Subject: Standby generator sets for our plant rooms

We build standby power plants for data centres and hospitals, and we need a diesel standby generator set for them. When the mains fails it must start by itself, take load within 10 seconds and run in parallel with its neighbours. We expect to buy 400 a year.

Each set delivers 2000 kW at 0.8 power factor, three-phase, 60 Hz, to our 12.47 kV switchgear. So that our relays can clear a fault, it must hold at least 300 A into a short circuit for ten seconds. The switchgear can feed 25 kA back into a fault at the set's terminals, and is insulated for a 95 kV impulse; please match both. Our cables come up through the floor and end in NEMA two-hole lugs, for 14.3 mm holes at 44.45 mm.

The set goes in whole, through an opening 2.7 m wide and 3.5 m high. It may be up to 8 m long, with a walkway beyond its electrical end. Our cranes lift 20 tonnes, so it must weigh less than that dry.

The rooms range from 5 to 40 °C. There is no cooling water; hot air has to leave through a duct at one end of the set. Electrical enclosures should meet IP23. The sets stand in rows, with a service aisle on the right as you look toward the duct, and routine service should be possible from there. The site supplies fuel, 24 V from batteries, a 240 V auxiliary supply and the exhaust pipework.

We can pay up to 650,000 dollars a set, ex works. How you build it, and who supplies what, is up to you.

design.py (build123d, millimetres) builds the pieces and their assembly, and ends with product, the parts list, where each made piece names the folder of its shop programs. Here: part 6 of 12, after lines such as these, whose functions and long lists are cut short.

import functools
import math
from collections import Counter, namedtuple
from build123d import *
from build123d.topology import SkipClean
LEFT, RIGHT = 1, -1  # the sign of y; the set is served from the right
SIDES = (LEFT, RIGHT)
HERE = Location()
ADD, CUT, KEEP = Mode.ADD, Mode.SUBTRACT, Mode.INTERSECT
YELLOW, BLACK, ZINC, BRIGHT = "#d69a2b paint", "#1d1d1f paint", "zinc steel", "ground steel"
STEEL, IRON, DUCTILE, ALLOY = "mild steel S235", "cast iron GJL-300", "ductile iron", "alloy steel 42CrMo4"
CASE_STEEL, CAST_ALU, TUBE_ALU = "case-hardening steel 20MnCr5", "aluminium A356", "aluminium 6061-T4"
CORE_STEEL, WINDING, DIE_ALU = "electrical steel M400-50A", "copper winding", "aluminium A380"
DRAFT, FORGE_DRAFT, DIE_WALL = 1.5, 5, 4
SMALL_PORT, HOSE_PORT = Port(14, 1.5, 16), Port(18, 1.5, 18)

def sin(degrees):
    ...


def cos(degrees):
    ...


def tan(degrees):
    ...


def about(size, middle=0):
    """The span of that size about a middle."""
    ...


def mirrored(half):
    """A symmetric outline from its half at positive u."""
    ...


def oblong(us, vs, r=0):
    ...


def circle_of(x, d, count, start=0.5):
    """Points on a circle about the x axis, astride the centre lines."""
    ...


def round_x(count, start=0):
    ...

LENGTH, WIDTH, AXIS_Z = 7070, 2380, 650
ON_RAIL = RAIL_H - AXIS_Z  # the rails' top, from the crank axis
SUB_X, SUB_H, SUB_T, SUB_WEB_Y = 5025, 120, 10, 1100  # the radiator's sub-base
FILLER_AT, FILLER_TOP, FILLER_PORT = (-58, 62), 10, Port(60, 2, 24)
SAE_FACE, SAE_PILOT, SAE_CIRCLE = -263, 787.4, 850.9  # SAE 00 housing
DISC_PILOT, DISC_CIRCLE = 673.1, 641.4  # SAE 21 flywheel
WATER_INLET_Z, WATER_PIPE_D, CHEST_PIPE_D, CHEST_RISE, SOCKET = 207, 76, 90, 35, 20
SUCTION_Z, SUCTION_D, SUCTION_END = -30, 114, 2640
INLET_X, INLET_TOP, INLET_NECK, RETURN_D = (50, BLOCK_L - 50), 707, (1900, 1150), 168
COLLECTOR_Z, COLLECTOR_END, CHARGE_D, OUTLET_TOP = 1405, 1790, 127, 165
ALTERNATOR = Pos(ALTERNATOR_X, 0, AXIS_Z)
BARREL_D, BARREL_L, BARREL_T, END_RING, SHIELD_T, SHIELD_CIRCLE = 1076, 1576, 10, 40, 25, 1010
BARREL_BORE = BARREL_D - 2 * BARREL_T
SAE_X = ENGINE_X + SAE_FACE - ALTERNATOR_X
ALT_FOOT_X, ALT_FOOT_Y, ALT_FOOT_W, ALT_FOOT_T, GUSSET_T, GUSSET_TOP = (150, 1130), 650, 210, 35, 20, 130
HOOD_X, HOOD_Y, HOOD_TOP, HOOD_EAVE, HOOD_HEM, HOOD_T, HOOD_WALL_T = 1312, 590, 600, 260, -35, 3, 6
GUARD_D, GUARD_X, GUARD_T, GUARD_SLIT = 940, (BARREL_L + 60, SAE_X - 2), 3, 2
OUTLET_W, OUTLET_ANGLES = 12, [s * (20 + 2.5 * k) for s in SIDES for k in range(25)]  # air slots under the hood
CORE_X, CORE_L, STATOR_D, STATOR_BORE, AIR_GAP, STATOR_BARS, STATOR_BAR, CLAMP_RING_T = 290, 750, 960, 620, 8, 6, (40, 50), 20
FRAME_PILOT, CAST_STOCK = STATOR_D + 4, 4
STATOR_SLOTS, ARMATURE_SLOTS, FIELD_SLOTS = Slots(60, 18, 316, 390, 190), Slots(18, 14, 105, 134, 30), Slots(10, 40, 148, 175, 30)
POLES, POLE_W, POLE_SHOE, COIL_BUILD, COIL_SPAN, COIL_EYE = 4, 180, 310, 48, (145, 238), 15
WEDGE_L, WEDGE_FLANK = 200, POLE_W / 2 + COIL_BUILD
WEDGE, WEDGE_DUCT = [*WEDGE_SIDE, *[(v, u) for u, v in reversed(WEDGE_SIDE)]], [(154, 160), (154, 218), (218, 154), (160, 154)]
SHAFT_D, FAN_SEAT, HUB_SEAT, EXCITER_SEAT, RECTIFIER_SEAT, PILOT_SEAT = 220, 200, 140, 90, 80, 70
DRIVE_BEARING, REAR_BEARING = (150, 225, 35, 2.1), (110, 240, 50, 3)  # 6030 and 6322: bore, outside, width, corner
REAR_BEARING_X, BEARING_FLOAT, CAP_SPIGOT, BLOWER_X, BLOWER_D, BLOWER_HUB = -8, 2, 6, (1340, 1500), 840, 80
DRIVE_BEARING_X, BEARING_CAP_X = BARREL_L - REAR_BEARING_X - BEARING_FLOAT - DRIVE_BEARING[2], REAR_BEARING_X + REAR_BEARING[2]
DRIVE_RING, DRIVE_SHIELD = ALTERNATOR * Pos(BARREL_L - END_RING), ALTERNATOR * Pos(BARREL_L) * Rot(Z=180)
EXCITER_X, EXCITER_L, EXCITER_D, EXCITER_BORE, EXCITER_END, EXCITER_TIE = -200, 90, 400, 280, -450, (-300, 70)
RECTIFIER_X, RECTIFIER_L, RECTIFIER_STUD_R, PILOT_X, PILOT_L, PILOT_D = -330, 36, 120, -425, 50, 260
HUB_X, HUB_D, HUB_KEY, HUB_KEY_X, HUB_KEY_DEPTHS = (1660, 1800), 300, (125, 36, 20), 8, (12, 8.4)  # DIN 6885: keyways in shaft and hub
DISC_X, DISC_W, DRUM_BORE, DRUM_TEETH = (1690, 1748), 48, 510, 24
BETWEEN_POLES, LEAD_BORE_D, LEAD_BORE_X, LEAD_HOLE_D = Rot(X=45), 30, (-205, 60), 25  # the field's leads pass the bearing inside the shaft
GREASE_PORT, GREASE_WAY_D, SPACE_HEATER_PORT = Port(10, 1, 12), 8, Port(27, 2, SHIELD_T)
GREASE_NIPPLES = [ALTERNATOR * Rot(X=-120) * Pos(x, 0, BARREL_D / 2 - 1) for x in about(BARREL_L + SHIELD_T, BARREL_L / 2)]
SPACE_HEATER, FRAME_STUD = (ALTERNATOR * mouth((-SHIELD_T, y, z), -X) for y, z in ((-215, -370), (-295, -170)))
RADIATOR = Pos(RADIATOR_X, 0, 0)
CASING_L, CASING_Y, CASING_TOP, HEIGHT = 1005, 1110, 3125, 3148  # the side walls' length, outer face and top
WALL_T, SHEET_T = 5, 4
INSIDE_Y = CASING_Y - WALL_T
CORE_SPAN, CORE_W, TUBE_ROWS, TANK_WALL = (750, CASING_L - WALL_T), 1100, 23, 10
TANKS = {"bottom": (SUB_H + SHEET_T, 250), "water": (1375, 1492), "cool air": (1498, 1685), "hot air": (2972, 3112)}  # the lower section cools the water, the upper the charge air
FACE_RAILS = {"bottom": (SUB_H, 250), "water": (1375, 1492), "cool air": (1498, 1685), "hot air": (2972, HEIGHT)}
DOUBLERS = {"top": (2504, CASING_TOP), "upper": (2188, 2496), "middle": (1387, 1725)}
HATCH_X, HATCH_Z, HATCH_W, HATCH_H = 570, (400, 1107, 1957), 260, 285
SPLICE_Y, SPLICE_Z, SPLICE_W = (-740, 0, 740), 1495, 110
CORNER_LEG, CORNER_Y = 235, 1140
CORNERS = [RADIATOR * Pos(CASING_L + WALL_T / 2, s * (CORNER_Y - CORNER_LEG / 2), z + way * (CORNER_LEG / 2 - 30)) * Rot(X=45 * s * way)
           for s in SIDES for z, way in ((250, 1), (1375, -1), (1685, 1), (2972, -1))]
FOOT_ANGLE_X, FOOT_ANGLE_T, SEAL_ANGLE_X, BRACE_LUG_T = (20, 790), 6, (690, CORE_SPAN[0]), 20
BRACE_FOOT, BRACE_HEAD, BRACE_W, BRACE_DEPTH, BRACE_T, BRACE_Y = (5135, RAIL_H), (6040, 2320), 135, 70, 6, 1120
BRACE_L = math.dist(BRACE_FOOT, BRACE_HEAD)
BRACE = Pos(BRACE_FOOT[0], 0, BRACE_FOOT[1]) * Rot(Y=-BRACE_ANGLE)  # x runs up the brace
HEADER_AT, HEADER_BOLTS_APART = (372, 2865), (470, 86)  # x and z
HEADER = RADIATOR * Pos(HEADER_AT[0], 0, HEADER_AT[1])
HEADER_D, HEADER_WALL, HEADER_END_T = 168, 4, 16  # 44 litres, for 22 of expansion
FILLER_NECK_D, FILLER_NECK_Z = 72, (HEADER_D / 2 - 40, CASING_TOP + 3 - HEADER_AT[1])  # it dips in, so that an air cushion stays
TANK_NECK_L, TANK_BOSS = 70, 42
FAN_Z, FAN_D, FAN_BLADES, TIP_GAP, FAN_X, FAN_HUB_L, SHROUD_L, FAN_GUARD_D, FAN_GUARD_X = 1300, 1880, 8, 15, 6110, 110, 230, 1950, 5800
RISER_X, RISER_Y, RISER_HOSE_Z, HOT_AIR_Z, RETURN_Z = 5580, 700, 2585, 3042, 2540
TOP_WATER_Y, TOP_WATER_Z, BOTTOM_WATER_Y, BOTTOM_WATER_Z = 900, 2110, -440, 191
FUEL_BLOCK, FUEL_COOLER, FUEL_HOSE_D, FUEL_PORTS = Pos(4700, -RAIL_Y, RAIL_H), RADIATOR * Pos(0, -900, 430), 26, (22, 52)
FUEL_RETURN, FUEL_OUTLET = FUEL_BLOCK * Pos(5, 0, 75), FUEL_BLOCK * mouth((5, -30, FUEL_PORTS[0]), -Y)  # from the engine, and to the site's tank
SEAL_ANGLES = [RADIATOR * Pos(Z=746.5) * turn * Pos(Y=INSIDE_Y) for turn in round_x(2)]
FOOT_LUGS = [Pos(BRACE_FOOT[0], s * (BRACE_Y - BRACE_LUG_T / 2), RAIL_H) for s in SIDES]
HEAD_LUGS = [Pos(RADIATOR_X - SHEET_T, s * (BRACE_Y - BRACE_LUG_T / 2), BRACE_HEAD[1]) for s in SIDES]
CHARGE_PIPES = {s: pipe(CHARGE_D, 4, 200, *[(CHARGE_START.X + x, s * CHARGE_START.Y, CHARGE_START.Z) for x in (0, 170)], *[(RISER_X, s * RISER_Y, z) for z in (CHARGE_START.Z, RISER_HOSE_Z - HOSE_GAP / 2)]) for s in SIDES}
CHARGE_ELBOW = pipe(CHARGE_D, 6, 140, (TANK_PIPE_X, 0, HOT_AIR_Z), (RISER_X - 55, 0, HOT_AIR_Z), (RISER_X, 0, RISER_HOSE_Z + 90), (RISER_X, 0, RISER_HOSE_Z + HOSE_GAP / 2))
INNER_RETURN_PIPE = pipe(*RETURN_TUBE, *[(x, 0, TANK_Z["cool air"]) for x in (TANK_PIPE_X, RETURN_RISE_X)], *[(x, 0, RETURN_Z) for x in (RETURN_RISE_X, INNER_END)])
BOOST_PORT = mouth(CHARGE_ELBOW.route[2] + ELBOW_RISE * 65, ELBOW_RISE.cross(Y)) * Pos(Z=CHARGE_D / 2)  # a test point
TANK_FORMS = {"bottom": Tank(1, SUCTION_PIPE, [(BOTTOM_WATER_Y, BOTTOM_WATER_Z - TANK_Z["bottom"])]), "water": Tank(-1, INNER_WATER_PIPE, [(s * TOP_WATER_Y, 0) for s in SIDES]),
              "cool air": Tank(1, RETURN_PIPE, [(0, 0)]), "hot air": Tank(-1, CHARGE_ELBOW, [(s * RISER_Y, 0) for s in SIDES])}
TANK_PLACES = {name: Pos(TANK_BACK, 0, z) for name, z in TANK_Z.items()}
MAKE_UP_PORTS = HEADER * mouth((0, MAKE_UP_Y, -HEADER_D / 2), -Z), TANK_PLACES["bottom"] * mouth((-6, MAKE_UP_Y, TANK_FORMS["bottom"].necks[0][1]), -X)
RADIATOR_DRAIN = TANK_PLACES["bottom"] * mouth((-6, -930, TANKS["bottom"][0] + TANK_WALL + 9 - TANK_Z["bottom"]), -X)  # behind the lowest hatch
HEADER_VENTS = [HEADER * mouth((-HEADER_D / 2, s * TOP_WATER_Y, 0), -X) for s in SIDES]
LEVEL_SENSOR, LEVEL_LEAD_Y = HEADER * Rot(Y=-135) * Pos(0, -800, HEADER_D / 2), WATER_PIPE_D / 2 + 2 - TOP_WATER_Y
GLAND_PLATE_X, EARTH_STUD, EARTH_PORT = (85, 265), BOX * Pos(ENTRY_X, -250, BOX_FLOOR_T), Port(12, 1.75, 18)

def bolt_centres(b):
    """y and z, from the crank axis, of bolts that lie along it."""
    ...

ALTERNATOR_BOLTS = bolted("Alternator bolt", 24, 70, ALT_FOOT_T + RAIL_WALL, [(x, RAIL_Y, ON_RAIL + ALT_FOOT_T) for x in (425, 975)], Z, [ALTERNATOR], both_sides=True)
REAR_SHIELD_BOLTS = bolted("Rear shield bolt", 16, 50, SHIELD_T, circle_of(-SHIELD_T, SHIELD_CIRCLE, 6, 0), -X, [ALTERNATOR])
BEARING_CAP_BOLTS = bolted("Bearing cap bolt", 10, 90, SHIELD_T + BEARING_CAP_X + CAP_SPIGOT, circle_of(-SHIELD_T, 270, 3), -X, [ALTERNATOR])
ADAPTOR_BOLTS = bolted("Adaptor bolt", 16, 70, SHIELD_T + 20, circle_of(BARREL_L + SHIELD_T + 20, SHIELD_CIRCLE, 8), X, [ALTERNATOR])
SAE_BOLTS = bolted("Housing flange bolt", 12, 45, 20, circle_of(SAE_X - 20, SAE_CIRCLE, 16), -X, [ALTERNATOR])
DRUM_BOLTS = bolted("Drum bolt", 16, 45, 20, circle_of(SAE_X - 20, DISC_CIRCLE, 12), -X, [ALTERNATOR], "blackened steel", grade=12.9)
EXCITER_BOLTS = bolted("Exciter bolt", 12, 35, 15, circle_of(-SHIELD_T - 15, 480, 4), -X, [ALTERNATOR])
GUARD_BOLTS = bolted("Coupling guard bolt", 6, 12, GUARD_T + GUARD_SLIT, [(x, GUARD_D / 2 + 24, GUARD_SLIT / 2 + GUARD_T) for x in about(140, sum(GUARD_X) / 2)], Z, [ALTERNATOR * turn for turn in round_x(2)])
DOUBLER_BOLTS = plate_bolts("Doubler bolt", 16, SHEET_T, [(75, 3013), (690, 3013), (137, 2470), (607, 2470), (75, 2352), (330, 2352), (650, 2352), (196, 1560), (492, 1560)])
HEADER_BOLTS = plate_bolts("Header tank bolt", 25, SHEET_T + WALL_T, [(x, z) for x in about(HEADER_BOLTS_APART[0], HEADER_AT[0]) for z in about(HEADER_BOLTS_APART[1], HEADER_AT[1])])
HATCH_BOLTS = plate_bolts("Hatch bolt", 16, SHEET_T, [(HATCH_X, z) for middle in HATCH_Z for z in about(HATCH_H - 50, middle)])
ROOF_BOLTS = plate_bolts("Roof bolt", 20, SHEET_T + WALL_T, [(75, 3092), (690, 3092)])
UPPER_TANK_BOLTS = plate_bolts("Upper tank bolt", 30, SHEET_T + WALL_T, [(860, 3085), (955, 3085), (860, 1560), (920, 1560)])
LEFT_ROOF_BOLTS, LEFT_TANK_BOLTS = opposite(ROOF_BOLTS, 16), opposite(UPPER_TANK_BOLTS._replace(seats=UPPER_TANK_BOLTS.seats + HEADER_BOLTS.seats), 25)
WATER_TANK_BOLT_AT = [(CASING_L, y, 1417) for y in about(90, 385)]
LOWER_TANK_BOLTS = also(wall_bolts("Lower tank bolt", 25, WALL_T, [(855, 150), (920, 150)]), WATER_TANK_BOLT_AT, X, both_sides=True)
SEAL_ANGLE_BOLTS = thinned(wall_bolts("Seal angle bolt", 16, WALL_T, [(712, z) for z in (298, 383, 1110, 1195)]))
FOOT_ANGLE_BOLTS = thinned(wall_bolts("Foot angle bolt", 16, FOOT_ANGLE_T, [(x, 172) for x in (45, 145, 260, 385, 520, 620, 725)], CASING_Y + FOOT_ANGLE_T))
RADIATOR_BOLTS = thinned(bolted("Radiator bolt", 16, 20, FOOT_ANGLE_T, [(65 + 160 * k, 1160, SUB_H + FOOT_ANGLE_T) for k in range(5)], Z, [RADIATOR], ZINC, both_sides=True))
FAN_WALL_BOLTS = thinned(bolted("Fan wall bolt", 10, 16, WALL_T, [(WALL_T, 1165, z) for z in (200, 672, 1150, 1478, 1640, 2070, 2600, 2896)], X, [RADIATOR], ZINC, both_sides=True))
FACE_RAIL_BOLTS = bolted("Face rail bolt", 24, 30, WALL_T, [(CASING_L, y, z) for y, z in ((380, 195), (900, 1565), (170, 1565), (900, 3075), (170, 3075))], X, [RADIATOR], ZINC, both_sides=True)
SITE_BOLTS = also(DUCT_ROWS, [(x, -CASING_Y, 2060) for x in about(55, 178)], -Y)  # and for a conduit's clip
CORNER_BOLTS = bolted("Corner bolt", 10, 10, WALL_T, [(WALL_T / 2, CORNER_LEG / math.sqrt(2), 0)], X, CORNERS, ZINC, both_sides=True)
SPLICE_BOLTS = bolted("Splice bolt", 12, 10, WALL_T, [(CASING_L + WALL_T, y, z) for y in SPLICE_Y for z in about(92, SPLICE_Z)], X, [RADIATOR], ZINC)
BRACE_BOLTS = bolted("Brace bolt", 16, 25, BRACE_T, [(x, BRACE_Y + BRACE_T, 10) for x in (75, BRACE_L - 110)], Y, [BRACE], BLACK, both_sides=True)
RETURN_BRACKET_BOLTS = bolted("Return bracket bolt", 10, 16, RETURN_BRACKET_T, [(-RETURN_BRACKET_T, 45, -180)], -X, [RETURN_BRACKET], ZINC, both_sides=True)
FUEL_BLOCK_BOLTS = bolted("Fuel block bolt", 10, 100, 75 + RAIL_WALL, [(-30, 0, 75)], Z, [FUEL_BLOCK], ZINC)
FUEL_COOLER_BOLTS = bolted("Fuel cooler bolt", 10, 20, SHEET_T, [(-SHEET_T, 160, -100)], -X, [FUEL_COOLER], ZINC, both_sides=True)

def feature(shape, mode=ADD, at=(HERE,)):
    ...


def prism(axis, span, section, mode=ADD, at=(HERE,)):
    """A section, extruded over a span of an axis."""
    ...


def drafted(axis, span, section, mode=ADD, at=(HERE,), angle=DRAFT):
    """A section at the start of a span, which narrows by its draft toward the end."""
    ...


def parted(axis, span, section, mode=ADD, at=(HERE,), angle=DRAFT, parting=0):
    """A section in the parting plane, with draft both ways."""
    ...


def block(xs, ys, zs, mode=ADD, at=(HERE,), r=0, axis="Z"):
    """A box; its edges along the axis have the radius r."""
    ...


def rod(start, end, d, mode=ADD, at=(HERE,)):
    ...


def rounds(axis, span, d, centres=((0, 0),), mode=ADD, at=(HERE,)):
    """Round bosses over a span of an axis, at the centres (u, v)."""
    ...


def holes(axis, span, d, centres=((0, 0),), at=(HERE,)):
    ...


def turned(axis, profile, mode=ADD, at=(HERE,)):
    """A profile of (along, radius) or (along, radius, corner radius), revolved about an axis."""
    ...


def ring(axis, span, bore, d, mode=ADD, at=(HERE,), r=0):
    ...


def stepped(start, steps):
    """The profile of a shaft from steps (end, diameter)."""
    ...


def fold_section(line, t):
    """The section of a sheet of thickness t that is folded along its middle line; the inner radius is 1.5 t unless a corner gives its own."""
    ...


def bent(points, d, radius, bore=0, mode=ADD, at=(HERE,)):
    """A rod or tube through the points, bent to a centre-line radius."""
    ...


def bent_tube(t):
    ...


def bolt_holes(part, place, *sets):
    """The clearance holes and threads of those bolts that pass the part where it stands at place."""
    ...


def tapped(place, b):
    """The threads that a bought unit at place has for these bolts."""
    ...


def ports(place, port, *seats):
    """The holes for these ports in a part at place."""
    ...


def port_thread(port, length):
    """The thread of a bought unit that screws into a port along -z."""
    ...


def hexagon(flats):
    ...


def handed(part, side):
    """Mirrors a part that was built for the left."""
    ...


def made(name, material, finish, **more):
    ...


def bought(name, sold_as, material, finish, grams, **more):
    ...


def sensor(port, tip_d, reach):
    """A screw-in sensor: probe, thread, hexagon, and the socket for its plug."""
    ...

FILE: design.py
# ---- Alternator: frame
@made("Barrel", STEEL, YELLOW)
def make_barrel():
    with BuildPart() as part:
        ring("X", (0, BARREL_L), BARREL_BORE, BARREL_D)
        block(BLOWER_X, about(OUTLET_W), (BARREL_BORE / 2 - 5, BARREL_D), CUT, [Rot(X=angle) for angle in OUTLET_ANGLES])
    return part.part


def end_ring(shield_bolts):
    with BuildPart() as part:
        ring("X", (0, END_RING), FRAME_PILOT, BARREL_BORE)
        holes("X", (0, END_RING), shield_bolts.d, bolt_centres(shield_bolts))
    return part.part


@made("End ring", STEEL, YELLOW)
def make_end_ring():
    return end_ring(REAR_SHIELD_BOLTS)


@made("Drive ring", STEEL, YELLOW)
def make_drive_ring():
    return end_ring(ADAPTOR_BOLTS)


@made("Stator bar", STEEL, YELLOW)
def make_stator_bar():
    """The bars are bored in the welded frame, up to a shoulder for the stator."""
    width, height = STATOR_BAR
    back = math.sqrt(BARREL_BORE ** 2 - width ** 2) / 2
    with BuildPart() as part:
        block((END_RING, BARREL_L - END_RING), about(width), (back - height, back))
        holes("X", (0, CORE_X + CORE_L + CLAMP_RING_T), STATOR_D)
    return part.part


@made("Alternator foot", STEEL, YELLOW)
def make_alternator_foot():
    with BuildPart() as part:
        block(ALT_FOOT_X, (ALT_FOOT_Y - ALT_FOOT_W, ALT_FOOT_Y), about(ALT_FOOT_T))
        bolt_holes(part, ALTERNATOR * Pos(Z=ON_RAIL + ALT_FOOT_T / 2), ALTERNATOR_BOLTS)
    return part.part


@made("Foot gusset", STEEL, YELLOW)
def make_foot_gusset():
    with BuildPart() as part:
        prism("X", about(GUSSET_T), [(450, ON_RAIL + ALT_FOOT_T), (ALT_FOOT_Y, ON_RAIL + ALT_FOOT_T), (ALT_FOOT_Y, GUSSET_TOP, 30), (450, GUSSET_TOP)])
        holes("X", about(GUSSET_T), BARREL_D)
        holes("X", about(GUSSET_T), 45, [(ALT_FOOT_Y - 55, GUSSET_TOP - 55)])  # lifting eye
    return part.part


def hood_line(depth):
    """The hood's outline, so far under its outer face."""
    y, top, eave = HOOD_Y - depth, HOOD_TOP - depth, HOOD_EAVE - depth * tan(22.5)
    return mirrored([(y, HOOD_HEM), (y, eave, 1.5 * HOOD_T), (y - top + eave, top, 1.5 * HOOD_T)])


@made("Outlet hood", STEEL, YELLOW)
def make_outlet_hood():
    with BuildPart() as part:
        prism("X", (0, BARREL_L - HOOD_X), fold_section(hood_line(HOOD_T / 2), HOOD_T))
    return part.part


@made("Hood wall", STEEL, YELLOW)
def make_hood_wall():
    """It carries the hood, and keeps the warm air from the inlet"""
    with BuildPart() as part:
        prism("X", (0, HOOD_WALL_T), hood_line(HOOD_T))
        holes("X", (0, HOOD_WALL_T), BARREL_D)
    return part.part


def turn_off(cuts):
    """Takes rings (span, bore, diameter) off a casting."""
    for cut in cuts:
        ring("X", *cut, CUT)


def shield_casting(bearing):
    """A ribbed disc, with its hub toward +x. The rear one has windows for air and leads, inside the terminal box."""
    _, d, width, _ = bearing
    back, web, lip, hub, hub_r = -SHIELD_T - CAST_STOCK, -5, CAP_SPIGOT + CAST_STOCK, REAR_BEARING_X + width + CAP_SPIGOT + CAST_STOCK, d / 2 + 32
    with BuildPart(mode=Mode.PRIVATE) as rib:
        prism("Z", (hub_r - 10, 470), [(web, -16), (web + 6, -10), (hub, -8), (hub, 8), (web + 6, 10), (web, 16)])
        prism("Y", about(32), [(web, hub_r - 10), (hub - 10, hub_r - 10), (2, 470), (web, 470)], KEEP)
    with BuildPart() as part:
        turned("X", [(back, 0), (back, BARREL_D / 2 + CAST_STOCK + 1), (lip, BARREL_D / 2 + CAST_STOCK), (lip, 466), (web, 458, 8), (web, hub_r + 2, 10), (hub, hub_r), (hub, d / 2 - 5), (web, d / 2 - 7, 8), (web, 0)])
        feature(rib.part, at=round_x(6))
        if bearing == REAR_BEARING:
            drafted("X", (web, back), mirrored([(115, 280, 30), (175, 405, 30), (0, 452, 300)]), CUT, [Rot(X=angle) for angle in (-90, -30, 30, 90)], 2)
    return part.part


def shield_cuts(bearing):
    bore, d, width, _ = bearing
    far, hub = BARREL_D + 40, REAR_BEARING_X + width + CAP_SPIGOT
    return [((-40, -SHIELD_T), 0, far), ((-40, 20), BARREL_D, far), ((0, 20), FRAME_PILOT - 0.1, far), ((CAP_SPIGOT, 20), 910, far), ((hub, hub + 10), 0, d + 80),
            ((REAR_BEARING_X, hub), 0, d), ((REAR_BEARING_X - 9, hub), 0, d - 20), ((-40, hub), 0, bore + 1)]


def shield(bearing, place, nipple):
    add(shield_casting(bearing))
    turn_off(shield_cuts(bearing))
    turned("Z", stepped(bearing[0] / 2 + 20 - BARREL_D / 2, [(-GREASE_PORT.depth, GREASE_WAY_D), (0, GREASE_PORT.d), (2, 16)]), CUT, [place.inverse() * nipple])


@made("Rear shield", IRON, YELLOW)
def make_rear_shield():
    with BuildPart() as part:
        shield(REAR_BEARING, ALTERNATOR, GREASE_NIPPLES[0])
        ports(ALTERNATOR, SPACE_HEATER_PORT, SPACE_HEATER)
        ports(ALTERNATOR, EARTH_PORT, FRAME_STUD)
        bolt_holes(part, ALTERNATOR, REAR_SHIELD_BOLTS, BEARING_CAP_BOLTS, EXCITER_BOLTS)
    return part.part


@made("Drive shield", IRON, YELLOW)
def make_drive_shield():
    with BuildPart() as part:
        shield(DRIVE_BEARING, DRIVE_SHIELD, GREASE_NIPPLES[1])
        bolt_holes(part, DRIVE_SHIELD, ADAPTOR_BOLTS)
    return part.part


def bearing_cap_blank():
    r = REAR_BEARING[1] / 2
    with BuildPart() as part:
        turned("X", [(0, r - 10), (0, r - 0.1, -1), (CAP_SPIGOT, r - 0.1), (CAP_SPIGOT, r + 32), (24, r + 32, -3), (24, 68), (CAP_SPIGOT + 4, 68), (CAP_SPIGOT + 4, r - 10)])
    return part.part


@made("Bearing cap", IRON, "cast iron")
def make_bearing_cap():
    """Makes the rear bearing the one that locates the rotor"""
    with BuildPart() as part:
        add(bearing_cap_blank())
        bolt_holes(part, ALTERNATOR * Pos(BEARING_CAP_X), BEARING_CAP_BOLTS)
    return part.part


@bought("Grease nipple", "cone grease nipple M10 x 1, straight", STEEL, ZINC, 7, threads=port_thread(GREASE_PORT, 5.5))
def make_grease_nipple():
    with BuildPart() as part:
        turned("Z", [(-5.5, 0), (-5.5, GREASE_PORT.d / 2), (3, GREASE_PORT.d / 2), (6, 2.4), (8, 3.25), (10.5, 2), (10.5, 0)])
        prism("Z", (0, 3), hexagon(11))
    return part.part

@bought("Space heater", "screw-in anti-condensation heater M27 x 2, 240 V 400 W, with thermostat and thermal cut-out", "stainless steel 304", "stainless steel", 700, threads=port_thread(SPACE_HEATER_PORT, 18))
def make_space_heater():
    with BuildPart() as part:
        turned("Z", stepped(-270, [(-18, 22), (0, SPACE_HEATER_PORT.d), (55, 40)]))
        prism("Z", (0, 12), hexagon(41))
    return part.part


def adaptor_casting():
    back, rim, stock = BARREL_L + SHIELD_T - SAE_X, GUARD_D / 2 - GUARD_T, CAST_STOCK
    with BuildPart() as part:
        turned("X", [(back - stock, 378), (back - stock, BARREL_D / 2 + stock), (back + 20 + stock, BARREL_D / 2 + stock), (back + 20 + stock, rim + stock, 5), (back + 55, rim + stock),
                     (back + 55, rim - 10), (back + 20, rim - 12, 6), (back + 20, 400, 8), (-20 - stock, 400, 5), (-20 - stock, rim + stock), (stock, rim + stock), (stock, 402, 4), (6 + stock, 398), (6 + stock, 378)])
        block((back + 55, -55), about(300), (300, 450), CUT, round_x(4, 0.5), r=30)
    return part.part


def adaptor_cuts():
    back, far = BARREL_L + SHIELD_T - SAE_X, BARREL_D + 40
    return [((back - 10, back), 0, far), ((back, 0), BARREL_D, far), ((back + 20, 0), GUARD_D - 2 * GUARD_T, far), ((-30, -20), 816, far), ((0, 20), SAE_PILOT - 0.1, far), ((6, 20), 0, far)]  # SAE 00


@made("Adaptor", DUCTILE, YELLOW)
def make_adaptor():
    with BuildPart() as part:
        add(adaptor_casting())
        turn_off(adaptor_cuts())
        bolt_holes(part, ALTERNATOR * Pos(SAE_X), ADAPTOR_BOLTS, SAE_BOLTS)
    return part.part


@made("Coupling guard", STEEL, YELLOW)
def make_coupling_guard():
    """Half a band: it leaves its circle two degrees short of the flanges."""
    r, z = (GUARD_D - GUARD_T) / 2, (GUARD_SLIT + GUARD_T) / 2
    with BuildPart() as part:
        prism("X", (0, GUARD_X[1] - GUARD_X[0]), fold_section(mirrored([(GUARD_D / 2 + 40, z), (r / cos(2) - z * tan(2), z), (0, r / sin(2), r - GUARD_T / 2)]), GUARD_T))
        bolt_holes(part, ALTERNATOR * Pos(GUARD_X[0]), GUARD_BOLTS)
    return part.part


# ---- Alternator: stator, rotor and exciters
def slotted_core(length, bore, d, slots, mouth):
    """Laminations with slots that open through a neck to the radius mouth."""
    with BuildPart() as part:
        ring("X", (0, length), bore, d)
        block((0, length), about(slots.width), (slots.inner, slots.outer), CUT, round_x(slots.count, 0.25))
        block((0, length), about(slots.width - 6), sorted((mouth, (slots.inner + slots.outer) / 2)), CUT, round_x(slots.count, 0.25))
    return part.part


def slot_winding(length, slots):
    neck = slots.overhang / 3
    with BuildPart() as part:
        for span in ((-slots.overhang, -neck), (length + neck, length + slots.overhang)):
            ring("X", span, 2 * slots.inner - 2, 2 * slots.outer + 4, r=-neck / 5)
        block((-1.5 * neck, length + 1.5 * neck), about(slots.width), (slots.inner, slots.outer), at=round_x(slots.count, 0.25))
    return part.part


@made("Stator core", CORE_STEEL, "grey paint")
def make_stator_core():
    return slotted_core(CORE_L, STATOR_BORE, STATOR_D, STATOR_SLOTS, STATOR_BORE / 2 - 5)


@made("Stator winding", WINDING, "#8c3a22 paint")
def make_stator_winding():
    return slot_winding(CORE_L, STATOR_SLOTS)


@made("Clamp ring", STEEL, "grey paint")
def make_clamp_ring():
    with BuildPart() as part:
        ring("X", (0, CLAMP_RING_T), 2 * STATOR_SLOTS.outer + 30, STATOR_D - 0.4)
    return part.part


def rotor_shaft_blank():
    """Every seat has a lead-in, and a shoulder to stop on."""
    profile = stepped(PILOT_X - 5, [(PILOT_X + PILOT_L, PILOT_SEAT + 0.08), (RECTIFIER_X + RECTIFIER_L, RECTIFIER_SEAT + 0.08), (EXCITER_X + EXCITER_L, EXCITER_SEAT + 0.08), (-SHIELD_T - 5, 104),
                                    (BEARING_CAP_X, REAR_BEARING[0] + 0.02), (CORE_X - 40, 135), (CORE_X + CORE_L, SHAFT_D + 0.08), (BLOWER_X[1] - BLOWER_HUB, SHAFT_D + 16),
                                    (BLOWER_X[1] + 10, FAN_SEAT + 0.08), (DRIVE_BEARING_X, 168), (HUB_X[0], DRIVE_BEARING[0] + 0.02), (HUB_X[1], HUB_SEAT + 0.08)])
    with BuildPart() as part:
        turned("X", [(x, r, -1.5 * any(at == x and other < r for at, other in profile)) for x, r in profile])
    return part.part


def hub_keyway():
    length, width, _ = HUB_KEY
    return oblong((HUB_KEY_X, HUB_KEY_X + length), about(width), width / 2 - 0.1)


@made("Rotor shaft", ALLOY, BRIGHT)
def make_rotor_shaft():
    with BuildPart() as part:
        add(rotor_shaft_blank())
        prism("Z", (HUB_SEAT / 2 - HUB_KEY_DEPTHS[0], HUB_SEAT), hub_keyway(), CUT, [Pos(HUB_X[0])])
        holes("X", (EXCITER_END, LEAD_BORE_X[1] + 25), LEAD_BORE_D)
        for x, way in zip(LEAD_BORE_X, (-1, 1)):
            rod((x, 0, 0), (x + way * 90, 0, 90), LEAD_HOLE_D, CUT, [BETWEEN_POLES])
    return part.part


@bought("Hub key", "parallel key DIN 6885 A 36 x 20 x 125", "steel C45", BRIGHT, 660)
def make_hub_key():
    with BuildPart() as part:
        prism("Z", (0, HUB_KEY[2]), hub_keyway())
    return part.part


@made("Rotor core", CORE_STEEL, "grey paint")
def make_rotor_core():
    """Four poles in one lamination; their shoes have no damper bars"""
    with BuildPart() as part:
        prism("X", (0, CORE_L), mirrored([(COIL_SPAN[0], 0), (COIL_SPAN[0], COIL_SPAN[0]), (POLE_W / 2, COIL_SPAN[0]), (POLE_W / 2, COIL_SPAN[1]),
                                         (POLE_SHOE / 2, COIL_SPAN[1]), (POLE_SHOE / 2, STATOR_BORE / 2)]), at=round_x(POLES))
        ring("X", (0, CORE_L), SHAFT_D, STATOR_BORE - 2 * AIR_GAP, KEEP)
    return part.part


@made("Field coil", WINDING, "copper")
def make_field_coil():
    with BuildPart() as part:
        block((-COIL_BUILD - COIL_EYE, CORE_L + COIL_BUILD + COIL_EYE), about(POLE_W + 2 * COIL_BUILD), COIL_SPAN, r=COIL_BUILD + COIL_EYE)
        block((-COIL_EYE, CORE_L + COIL_EYE), about(POLE_W), COIL_SPAN, CUT, r=COIL_EYE)
    return part.part


@made("Coil wedge", "aluminium 6061-T6", "aluminium")
def make_coil_wedge():
    """It hooks under two pole shoes, and keeps the coils' sides from bulging."""
    with BuildPart() as part:
        prism("X", about(WEDGE_L), WEDGE)
        prism("X", about(WEDGE_L), WEDGE_DUCT, CUT)
    return part.part


def blower_casting():
    width = BLOWER_X[1] - BLOWER_X[0]
    with BuildPart(mode=Mode.PRIVATE) as blade:
        prism("Y", about(20), [(-8, 220), (-8, 416), (-width + 50, 412, 10), (-width, 300, 20)])
        prism("Z", (0, BARREL_D), [(0, -6.5), (0, 6.5), (-width, 3), (-width, -3)], KEEP)
    with BuildPart() as part:
        turned("X", [(0, 0), (0, BLOWER_D / 2 + CAST_STOCK + 0.5), (-12, BLOWER_D / 2 + CAST_STOCK), (-18, 138, 12), (-BLOWER_HUB - CAST_STOCK, 135), (-BLOWER_HUB - CAST_STOCK, 0)])
        feature(blade.part, at=round_x(13))
    return part.part


BLOWER_CUTS = [((-BLOWER_HUB - 10, -BLOWER_HUB), 0, 300), ((-BLOWER_HUB, 10), 0, FAN_SEAT), ((-40, 30), BLOWER_D, BLOWER_D + 40)]


@made("Blower", DUCTILE, "cast iron")
def make_blower():
    with BuildPart() as part:
        add(blower_casting())
        turn_off(BLOWER_CUTS)
    return part.part


def bearing_outer(bore, d, width, corner):
    mean, rim = (bore + d) / 2, 0.2 * (d - bore)
    with BuildPart() as part:
        rounds("Z", (0, width), d)
        chamfer(part.edges(), corner)
        holes("Z", (0, width), mean - rim + 0.1)
        holes("Z", about(0.06 * width), mean + rim, at=[HERE, Pos(Z=width)])  # the seals lie a little below the faces
        holes("Z", about(0.7 * width, width / 2), mean + rim)
    return part.part


def bearing_inner(bore, d, width, corner):
    mean, rim = (bore + d) / 2, 0.2 * (d - bore)
    with BuildPart() as part:
        rounds("Z", (0, width), mean - rim)
        rounds("Z", about(0.66 * width, width / 2), mean + rim - 0.1)  # balls and cage
        holes("Z", (0, width), bore)
        chamfer(part.edges().filter_by(GeomType.CIRCLE).group_by(SortBy.RADIUS)[0], corner)
    return part.part


BEARING_6030 = "deep groove ball bearing 6030 with one shield, 150 x 225 x 35, 125 kN"
BEARING_6322 = "deep groove ball bearing 6322, 110 x 240 x 50, 203 kN"


@bought("Drive bearing outer", BEARING_6030, "bearing steel 100Cr6", BRIGHT, 2496)
def make_drive_bearing_outer():
    return bearing_outer(*DRIVE_BEARING)


@bought("Drive bearing inner", BEARING_6030, "bearing steel 100Cr6", BRIGHT, 2304)
def make_drive_bearing_inner():
    return bearing_inner(*DRIVE_BEARING)


@bought("Rear bearing outer", BEARING_6322, "bearing steel 100Cr6", BRIGHT, 4992)
def make_rear_bearing_outer():
    return bearing_outer(*REAR_BEARING)


@bought("Rear bearing inner", BEARING_6322, "bearing steel 100Cr6", BRIGHT, 4608)
def make_rear_bearing_inner():
    return bearing_inner(*REAR_BEARING)


def exciter_housing_casting():
    r, pilot, step, face = EXCITER_D / 2, PILOT_D / 2, RECTIFIER_X - 20, CAST_STOCK - SHIELD_T
    with BuildPart() as part:
        turned("X", [(face, r - 6), (face, r + 12), (step - 14, r + 12, 16), (step - 14, pilot + 12, 6), (EXCITER_END, pilot + 12, 4), (EXCITER_END, pilot - 6), (step, pilot - 6, 6), (step, r - 6, 6)])
        block((-SHIELD_T - 15 - CAST_STOCK, face), about(50), (r, 262), at=round_x(4, 0.5), r=12, axis="X")
        block((step + 15, EXCITER_X - 20), about(120), (100, 300), CUT, [Rot(X=a) for a in (-90, 0, 90)], r=20)  # air, leads, and a way to the diodes
    return part.part


EXCITER_HOUSING_CUTS = [((-SHIELD_T, 0), 0, 560), ((-SHIELD_T - 25, -SHIELD_T - 15), 440, 560), ((EXCITER_X + EXCITER_L, 0), 0, EXCITER_D + 1), ((EXCITER_X, 0), 0, EXCITER_D), ((PILOT_X, 0), 0, PILOT_D)]


@made("Exciter housing", IRON, YELLOW)
def make_exciter_housing():
    with BuildPart() as part:
        add(exciter_housing_casting())
        turn_off(EXCITER_HOUSING_CUTS)
        holes("Y", (0, EXCITER_D), 8, [EXCITER_TIE])
        bolt_holes(part, ALTERNATOR, EXCITER_BOLTS)
    return part.part


@made("Exciter field core", CORE_STEEL, "grey paint")
def make_exciter_field_core():
    return slotted_core(EXCITER_L, EXCITER_BORE, EXCITER_D + 0.08, FIELD_SLOTS, EXCITER_BORE / 2 - 5)


@made("Exciter field winding", WINDING, "copper")
def make_exciter_field_winding():
    return slot_winding(EXCITER_L, FIELD_SLOTS)


@made("Exciter armature core", CORE_STEEL, "grey paint")
def make_exciter_armature_core():
    return slotted_core(EXCITER_L, EXCITER_SEAT, EXCITER_BORE - 3, ARMATURE_SLOTS, EXCITER_BORE / 2)


@made("Exciter armature winding", WINDING, "copper")
def make_exciter_armature_winding():
    return slot_winding(EXCITER_L, ARMATURE_SLOTS)


@bought("Rotating rectifier", "rotating rectifier, six diodes 150 A 1200 V with varistor", "aluminium 6061-T6", "aluminium", 2100)
def make_rotating_rectifier():
    with BuildPart() as part:
        turned("X", [(0, RECTIFIER_SEAT / 2), (0, 60), (24, 60), (24, 135), (RECTIFIER_L, 135), (RECTIFIER_L, RECTIFIER_SEAT / 2)])
        rounds("X", (0, 24), 28, [p[1:] for p in circle_of(0, 190, 6)])
        block((RECTIFIER_L, RECTIFIER_L + 14), about(22), about(22, RECTIFIER_STUD_R), at=round_x(3), r=3, axis="X")  # terminals: three phases
        block((RECTIFIER_L, RECTIFIER_L + 24), about(36), about(22, RECTIFIER_STUD_R), at=[BETWEEN_POLES], r=3, axis="X")  # plus and minus
    return part.part


PILOT = "permanent-magnet pilot exciter 60 V three-phase 1.5 kW, frameless"


@bought("Pilot stator", PILOT, CORE_STEEL, "copper", 9000)
def make_pilot_stator():
    with BuildPart() as part:
        ring("X", (0, PILOT_L), 162, PILOT_D + 0.08)
        ring("X", (-15, PILOT_L + 15), 172, 230, r=-6)
    return part.part


@bought("Pilot rotor", PILOT, STEEL, "blackened steel", 6000)
def make_pilot_rotor():
    with BuildPart() as part:
        ring("X", (0, PILOT_L), PILOT_SEAT, 160)
    return part.part


# ---- Flexible coupling
def drum_tooth(play=0):
    return oblong(about(34 - 2 * play), (DRUM_BORE / 2 - 20, DRUM_BORE / 2 + 18 - play), 8)


def coupling_drum_blank():
    back = DISC_X[0] - 8 - SAE_X
    with BuildPart() as part:
        turned("X", [(0, DRUM_BORE / 2), (0, DISC_PILOT / 2 - 0.05, -1), (-20, DISC_PILOT / 2 - 0.05), (-20, 292, -6), (back, 290), (back, DRUM_BORE / 2, -3)])  # SAE 21
    return part.part


@made("Coupling drum", DUCTILE, "cast iron")
def make_coupling_drum():
    with BuildPart() as part:
        add(coupling_drum_blank())
        prism("X", (HUB_X[0] - SAE_X, 0), drum_tooth(), CUT, round_x(DRUM_TEETH))
        bolt_holes(part, ALTERNATOR * Pos(SAE_X), DRUM_BOLTS)
    return part.part


@made("Coupling disc", "rubber NR", "black rubber")
def make_coupling_disc():
    with BuildPart() as part:
        ring("X", (0, DISC_W), HUB_D, DRUM_BORE + 0.06)
        prism("X", (0, DISC_W), drum_tooth(-0.03), at=round_x(DRUM_TEETH))
    return part.part


@made("Coupling hub", "steel C45", "blackened steel")
def make_coupling_hub():
    """The discs are bonded straight to it, without bolted sleeves"""
    length = HUB_X[1] - HUB_X[0]
    with BuildPart() as part:
        turned("X", [(0, HUB_SEAT / 2, -1), (0, 110, -2), (25, 110, -4), (25, HUB_D / 2, -2), (length, HUB_D / 2, -2), (length, HUB_SEAT / 2, -1)])
        block((0, length), about(HUB_KEY[1]), (0, HUB_SEAT / 2 + HUB_KEY_DEPTHS[1]), CUT)
    return part.part


# ---- Radiator: casing
def side_wall(side):
    y, half = CASING_Y - WALL_T / 2, WALL_T / 2
    with BuildPart() as part:
        prism("Z", (SUB_H, CASING_TOP), fold_section([(half, WIDTH / 2), (half, y), (CASING_L - half, y), (CASING_L - half, WIDTH / 2)], WALL_T))
        if side == RIGHT:  # only the service side has hatches
            block(about(HATCH_W - 60, HATCH_X), (INSIDE_Y, CASING_Y), about(HATCH_H - 100), CUT, [Pos(Z=z) for z in HATCH_Z], r=25, axis="Y")
        handed(part, side)
        bolt_holes(part, RADIATOR, DOUBLER_BOLTS, HEADER_BOLTS, HATCH_BOLTS, ROOF_BOLTS, UPPER_TANK_BOLTS, LEFT_ROOF_BOLTS, LEFT_TANK_BOLTS,
                   LOWER_TANK_BOLTS, SEAL_ANGLE_BOLTS, FOOT_ANGLE_BOLTS, FAN_WALL_BOLTS, CORNER_BOLTS, SITE_BOLTS)
    return part.part


@made("Left side wall", STEEL, BLACK)
def make_left_side_wall():
    return side_wall(LEFT)


@made("Right side wall", STEEL, BLACK)
def make_right_side_wall():
    return side_wall(RIGHT)


def on_wall(z, x=0):
    """The place of a plate that lies on the right wall."""
    return RADIATOR * Pos(x, -CASING_Y - SHEET_T / 2, z)


def doubler(which):
    low, high = DOUBLERS[which]
    with BuildPart() as part:
        block((15, CASING_L - 15), about(SHEET_T), (0, high - low), r=4, axis="Y")
        bolt_holes(part, on_wall(low), DOUBLER_BOLTS, HEADER_BOLTS, ROOF_BOLTS, UPPER_TANK_BOLTS)
    return part.part


@made("Top doubler", STEEL, BLACK)
def make_top_doubler():
    return doubler("top")


@made("Upper doubler", STEEL, BLACK)
def make_upper_doubler():
    return doubler("upper")


@made("Middle doubler", STEEL, BLACK)
def make_middle_doubler():
    return doubler("middle")


@made("Hatch", STEEL, BLACK)
def make_hatch():
    with BuildPart() as part:
        block(about(HATCH_W), about(SHEET_T), about(HATCH_H), r=12, axis="Y")
        bolt_holes(part, on_wall(HATCH_Z[0], HATCH_X), HATCH_BOLTS)
    return part.part


def foot_angle(side):
    half = FOOT_ANGLE_T / 2
    with BuildPart() as part:
        prism("X", FOOT_ANGLE_X, fold_section([(half, 78), (half, half), (WIDTH / 2 - CASING_Y, half)], FOOT_ANGLE_T))
        handed(part, side)
        bolt_holes(part, RADIATOR * Pos(0, side * CASING_Y, SUB_H), FOOT_ANGLE_BOLTS, RADIATOR_BOLTS)
    return part.part


@made("Left foot angle", STEEL, BLACK)
def make_left_foot_angle():
    return foot_angle(LEFT)


@made("Right foot angle", STEEL, BLACK)
def make_right_foot_angle():
    return foot_angle(RIGHT)


@made("Seal angle", STEEL, BLACK)
def make_seal_angle():
    """Keeps the air from passing beside the water cores."""
    back, front = SEAL_ANGLE_X
    with BuildPart() as part:
        prism("Z", about(980), fold_section([(back, -WALL_T / 2), (front - WALL_T / 2, -WALL_T / 2), (front - WALL_T / 2, -50)], WALL_T))
        bolt_holes(part, SEAL_ANGLES[1], SEAL_ANGLE_BOLTS)
    return part.part


@made("Fan wall", STEEL, BLACK)
def make_fan_wall():
    span = (-SHEET_T, 0)
    _, y, z = FUEL_COOLER.position
    with BuildPart() as part:
        block(span, about(WIDTH), (SUB_H, CASING_TOP))
        holes("X", span, FAN_D + 2 * TIP_GAP, [(0, FAN_Z)])
        holes("X", span, CHARGE_D + 0.4, [(s * RISER_Y, HOT_AIR_Z) for s in SIDES])
        holes("X", span, WATER_PIPE_D + 4, [(s * TOP_WATER_Y, TOP_WATER_Z) for s in SIDES])
        holes("X", span, 22, [(LEVEL_LEAD_Y + 22, TOP_WATER_Z)])  # for the level sensor's lead
        holes("X", span, RETURN_D + 0.4, [(0, RETURN_Z)])
        holes("X", span, SUCTION_D + 4, [(BOTTOM_WATER_Y, BOTTOM_WATER_Z)])
        block(span, about(280, y), (z - 220, z + 70), CUT, r=15, axis="X")
        bolt_holes(part, RADIATOR, FAN_WALL_BOLTS, FUEL_COOLER_BOLTS, RETURN_BRACKET_BOLTS)
    return part.part


@made("Roof", STEEL, BLACK)
def make_roof():
    y, z = INSIDE_Y - WALL_T / 2, -WALL_T / 2
    with BuildPart() as part:
        prism("X", (0, CORE_SPAN[0]), fold_section(mirrored([(y, -60), (y, z)]), WALL_T))
        holes("Z", (-WALL_T, 0), FILLER_NECK_D + 4, [(HEADER_AT[0], 0)])
        bolt_holes(part, RADIATOR * Pos(Z=CASING_TOP), ROOF_BOLTS, LEFT_ROOF_BOLTS)
    return part.part


@made("Plenum floor", STEEL, BLACK)
def make_plenum_floor():
    with BuildPart() as part:
        block((0, CORE_SPAN[1]), about(2 * INSIDE_Y), (0, SHEET_T))
    return part.part


def face_rail(which):
    low, high = FACE_RAILS[which]
    with BuildPart() as part:
        if which == "hot air":
            prism("Y", about(2 * INSIDE_Y), fold_section([(-WALL_T / 2, 0), (-WALL_T / 2, high - low - WALL_T / 2), (-170, high - low - WALL_T / 2)], WALL_T))
        else:
            block((-WALL_T, 0), about(2 * INSIDE_Y), (0, high - low))
        bolt_holes(part, RADIATOR * Pos(CASING_L, 0, low), FACE_RAIL_BOLTS, LOWER_TANK_BOLTS, CORNER_BOLTS, SPLICE_BOLTS)
    return part.part


@made("Bottom face rail", STEEL, BLACK)
def make_bottom_face_rail():
    return face_rail("bottom")


@made("Lower face rail", STEEL, BLACK)
def make_lower_face_rail():
    return face_rail("water")


@made("Upper face rail", STEEL, BLACK)
def make_upper_face_rail():
    return face_rail("cool air")


@made("Top face rail", STEEL, BLACK)
def make_top_face_rail():
    return face_rail("hot air")


@made("Splice plate", STEEL, BLACK)
def make_splice_plate():
    with BuildPart() as part:
        block((0, WALL_T), about(SPLICE_W), about(140), r=6, axis="X")
        bolt_holes(part, RADIATOR * Pos(CASING_L, 0, SPLICE_Z), SPLICE_BOLTS)
    return part.part


@made("Corner brace", STEEL, BLACK)
def make_corner_brace():
    with BuildPart() as part:
        block(about(WALL_T), about(CORNER_LEG * math.sqrt(2) + 44), about(44), r=18, axis="X")
        bolt_holes(part, CORNERS[0], CORNER_BOLTS)
    return part.part


def brace(side):
    """A channel, open outboard; its web is cut level at the foot and upright at the head, its flanges square."""
    half, web, flat = (BRACE_W - BRACE_T) / 2, BRACE_T / 2, BRACE_W / 2 - 3 * BRACE_T
    under, over = (33, BRACE_L - 116), (-20, BRACE_L + 112)
    with BuildPart() as part:
        prism("X", over, fold_section([(BRACE_DEPTH, -half), (web, -half), (web, half), (BRACE_DEPTH, half)], BRACE_T))
        prism("Y", (0, BRACE_DEPTH), [corner for k, way in enumerate(SIDES) for corner in [(under[k], -BRACE_W), (under[k], -flat), (over[k], flat), (over[k], BRACE_W)][::way]], KEEP)
        handed(part, side)
        bolt_holes(part, BRACE * Pos(Y=side * BRACE_Y), BRACE_BOLTS)
    return part.part


@made("Left brace", STEEL, BLACK)
def make_left_brace():
    return brace(LEFT)


@made("Right brace", STEEL, BLACK)
def make_right_brace():
    return brace(RIGHT)


@made("Brace foot lug", STEEL, BLACK)
def make_brace_foot_lug():
    with BuildPart() as part:
        prism("Y", about(BRACE_LUG_T), [(-70, 0), (70, 0), (100, 115, 15), (-18, 115, 15)])
        bolt_holes(part, FOOT_LUGS[0], BRACE_BOLTS)
    return part.part


@made("Brace head lug", STEEL, BLACK)
def make_brace_head_lug():
    with BuildPart() as part:
        prism("Y", about(BRACE_LUG_T), [(0, -140), (0, 100), (-40, 100, 15), (-145, -140, 15)])
        bolt_holes(part, HEAD_LUGS[0], BRACE_BOLTS)
    return part.part


# ---- Radiator: cores and tanks
def core(height):
    depth, pitch = CORE_SPAN[1] - CORE_SPAN[0], CORE_W / TUBE_ROWS
    rows = [Pos(Y=(k + 0.5) * pitch - CORE_W / 2) for k in range(TUBE_ROWS)]
    half = pitch / 2 - 5
    with BuildPart() as part:
        block((0, depth), about(CORE_W), (0, 6), at=[HERE, Pos(Z=height - 6)])
        prism("Z", (0, height), [(0, -half), (depth - 28, -half), (depth - 12, 0), (depth - 28, half), (0, half)], at=rows)
        block((12, depth - 40), about(6), (0, height), CUT, rows)
    return part.part


@bought("Water core", "brazed aluminium radiator core 1100 x 1125 x 250, 400 kW", "aluminium 3003-H14", BLACK, 125000)
def make_water_core():
    return core(TANKS["water"][0] - TANKS["bottom"][1])


@bought("Air core", "brazed aluminium charge-air core 1100 x 1287 x 250, 300 kW, 4 bar", "aluminium 3003-H14", BLACK, 140000)
def make_air_core():
    return core(TANKS["hot air"][0] - TANKS["cool air"][1])


def tank_room(which, mode=ADD, beyond=0):
    """A tank's inside, round the bosses for its bolts, and the bores of its necks; a core's prints reach so far beyond."""
    (low, high), (opens, tube, necks) = TANKS[which], TANK_FORMS[which]
    depth, rim, end = CORE_SPAN[1] - CORE_SPAN[0], opens * (high - low) / 2, INSIDE_Y - TANK_WALL
    front, boss = depth - TANK_WALL, depth - TANK_BOSS
    half = [(TANK_WALL + 1, end, 12), (80, end, 12), (80, INSIDE_Y - TANK_BOSS, 12), (front, INSIDE_Y - TANK_BOSS, 12)]
    for y in sorted((y for _, y, z in [seat.position for seat in FACE_RAIL_BOLTS.seats] + WATER_TANK_BOLT_AT if low < z < high and y > 0), reverse=True):
        half += [(front, y + 26, 8), (boss, y + 26, 16), (boss, y - 26, 16), (front, y - 26, 8)]
    section = half + [(x, -y, r) for x, y, r in reversed(half)]
    parted("Z", [opens * TANK_WALL - rim] + [rim + opens * beyond] * bool(beyond), section, mode, angle=1.1, parting=rim)
    rounds("X", (-TANK_NECK_L - beyond, 2 * TANK_WALL), tube.d - 14, necks, mode)


def tank_casting(which):
    """A trough that opens on its cores, with necks in its back; those for a hose have a bead."""
    (low, high), (_, tube, necks) = TANKS[which], TANK_FORMS[which]
    depth, r, level, tip = CORE_SPAN[1] - CORE_SPAN[0], tube.d / 2, necks[0][1], -TANK_NECK_L
    under, over = about(high - low)
    bead = [(tip + 2, r), (tip + 7, r + 1.5, 10), (tip + 12, r)] * (which != "water")
    with BuildPart() as part:
        prism("Y", about(2 * INSIDE_Y), [(depth, under), (depth, over), ((over - level) * tan(DRAFT), over), (0, level), ((level - under) * tan(DRAFT), under)])
        turned("X", [(tip, 0), (tip, r), *bead, (TANK_WALL, r), (TANK_WALL, 0)], at=[Pos(0, *neck) for neck in necks])
        if which == "bottom":
            rounds("Z", (-HOSE_PORT.depth, 0), 2 * HOSE_PORT.d, at=[TANK_PLACES[which].inverse() * MAKE_UP_PORTS[1]])
            parted("Z", (under, level + 10), oblong((-8, TANK_WALL), about(32, RADIATOR_DRAIN.position.Y)), parting=level)
        tank_room(which, CUT)
    return part.part


def tank(which):
    with BuildPart() as part:
        add(tank_casting(which))
        if which == "bottom":
            ports(TANK_PLACES[which], HOSE_PORT._replace(depth=25), MAKE_UP_PORTS[1])
            turned("Z", stepped(-25, [(0, SMALL_PORT.d), (4, 26)]), CUT, [TANK_PLACES[which].inverse() * RADIATOR_DRAIN])
        for b in (CORNER_BOLTS, SPLICE_BOLTS):  # room for the tips of the bolts in the face rail
            holes("Z", about(4, -b.length), 16, at=[TANK_PLACES[which].inverse() * seat for seat in b.seats])
        bolt_holes(part, TANK_PLACES[which], FACE_RAIL_BOLTS, UPPER_TANK_BOLTS, LEFT_TANK_BOLTS, LOWER_TANK_BOLTS)
    return part.part


@made("Bottom tank", CAST_ALU, BLACK)
def make_bottom_tank():
    return tank("bottom")


@made("Water tank", CAST_ALU, BLACK)
def make_water_tank():
    return tank("water")


@made("Cool air tank", CAST_ALU, BLACK)
def make_cool_air_tank():
    return tank("cool air")


@made("Hot air tank", CAST_ALU, BLACK)
def make_hot_air_tank():
    return tank("hot air")


@made("Header tank", STEEL, BLACK)
def make_header_tank():
    """The coolant's highest point: the top pipes vent into it, and it tops up the bottom tank."""
    with BuildPart() as part:
        ring("Y", about(2 * (INSIDE_Y - HEADER_END_T)), HEADER_D - 2 * HEADER_WALL, HEADER_D)
        holes("Z", (0, HEADER_D), FILLER_NECK_D)
        ports(HEADER, HOSE_PORT, MAKE_UP_PORTS[0])
        ports(HEADER, SMALL_PORT, *HEADER_VENTS, LEVEL_SENSOR)
    return part.part


@made("Header tank end", STEEL, BLACK)
def make_header_tank_end():
    with BuildPart() as part:
        block(about(HEADER_BOLTS_APART[0] + 60), about(HEADER_END_T), about(HEADER_D + 22), r=20, axis="Y")
        bolt_holes(part, HEADER * Pos(Y=INSIDE_Y - HEADER_END_T / 2), LEFT_TANK_BOLTS)
    return part.part


@made("Filler neck", STEEL, BLACK)
def make_filler_neck():
    top = FILLER_NECK_Z[1]
    with BuildPart() as part:
        ring("Z", FILLER_NECK_Z, FILLER_PORT.d - FILLER_PORT.pitch, FILLER_NECK_D)
        holes("Z", (top - FILLER_PORT.depth, top), FILLER_PORT.d)
    return part.part


@bought("Pressure cap", "radiator cap M60 x 2 with relief and vacuum valve, 0.5 bar", "stainless steel 304", BRIGHT, 260, threads=port_thread(FILLER_PORT, 16))
def make_pressure_cap():
    with BuildPart() as part:
        turned("Z", stepped(-36, [(-16, 36), (0, FILLER_PORT.d), (10, 84)]))
        block(about(104), about(24), (4, 16), r=10)
    return part.part


@bought("Level sensor", "coolant level sensor M14 x 1.5, 24 V, two-pin socket", "brass C360", "brass", 90, threads=port_thread(SMALL_PORT, 12))
def make_level_sensor():
    return sensor(SMALL_PORT, 6, 30)


@bought("Fuel cooler", "air-blast fuel cooler 360 x 330 x 60, 15 kW", "aluminium 3003-H14", BLACK, 6000, threads=tapped(FUEL_COOLER, FUEL_COOLER_BOLTS))
def make_fuel_cooler():
    with BuildPart() as part:
        block((0, 60), about(360), (-240, 90))
        block((0, 60), about(8), (-210, -10), CUT, [Pos(Y=20 * k) for k in range(-6, 7)])
        block((-40, 0), about(44), (FUEL_PORTS[0] - 17, FUEL_PORTS[1] + 17))
        holes("X", (-40, -40 + SOCKET), FUEL_HOSE_D, [(0, z) for z in FUEL_PORTS])
        bolt_holes(part, FUEL_COOLER, FUEL_COOLER_BOLTS)
    return part.part


@made("Fuel block", STEEL, BLACK)
def make_fuel_block():
    with BuildPart() as part:
        block((-45, 45), about(60), (0, 75))
        turned("X", stepped(-5, [(45 - SOCKET, 16), (45, FUEL_HOSE_D)]), CUT, [Pos(Z=z) for z in FUEL_PORTS])
        ports(FUEL_BLOCK, SMALL_PORT._replace(depth=25), FUEL_RETURN, FUEL_OUTLET)
        bolt_holes(part, FUEL_BLOCK, FUEL_BLOCK_BOLTS)
    return part.part


@bought("Fuel hose", "braided fuel hose DN16 x 1350 with crimped ends", "rubber NBR", "#2a62c4 rubber", 650)
def make_fuel_hose():
    x, y, z = FUEL_COOLER.position - FUEL_BLOCK.position
    with BuildPart() as part:
        bent([(45 - SOCKET, 0, 0), (150, 0, 0), (430, y + 20, -5), (740, y, -68), (1130, y, z), (x - 40 + SOCKET, y, z)], FUEL_HOSE_D, 260, 16)
    return part.part


# ---- Pipes
@made("Left charge pipe", STEEL, BLACK)
def make_left_charge_pipe():
    return bent_tube(CHARGE_PIPES[LEFT])


@made("Right charge pipe", STEEL, BLACK)
def make_right_charge_pipe():
    return bent_tube(CHARGE_PIPES[RIGHT])


@made("Charge elbow", "stainless steel 304", BLACK)
def make_charge_elbow():
    with BuildPart() as part:
        add(bent_tube(CHARGE_ELBOW))
        ports(HERE, SMALL_PORT, BOOST_PORT)
    return part.part


@made("Inner return pipe", STEEL, BLACK)
def make_inner_return_pipe():
    return bent_tube(INNER_RETURN_PIPE)
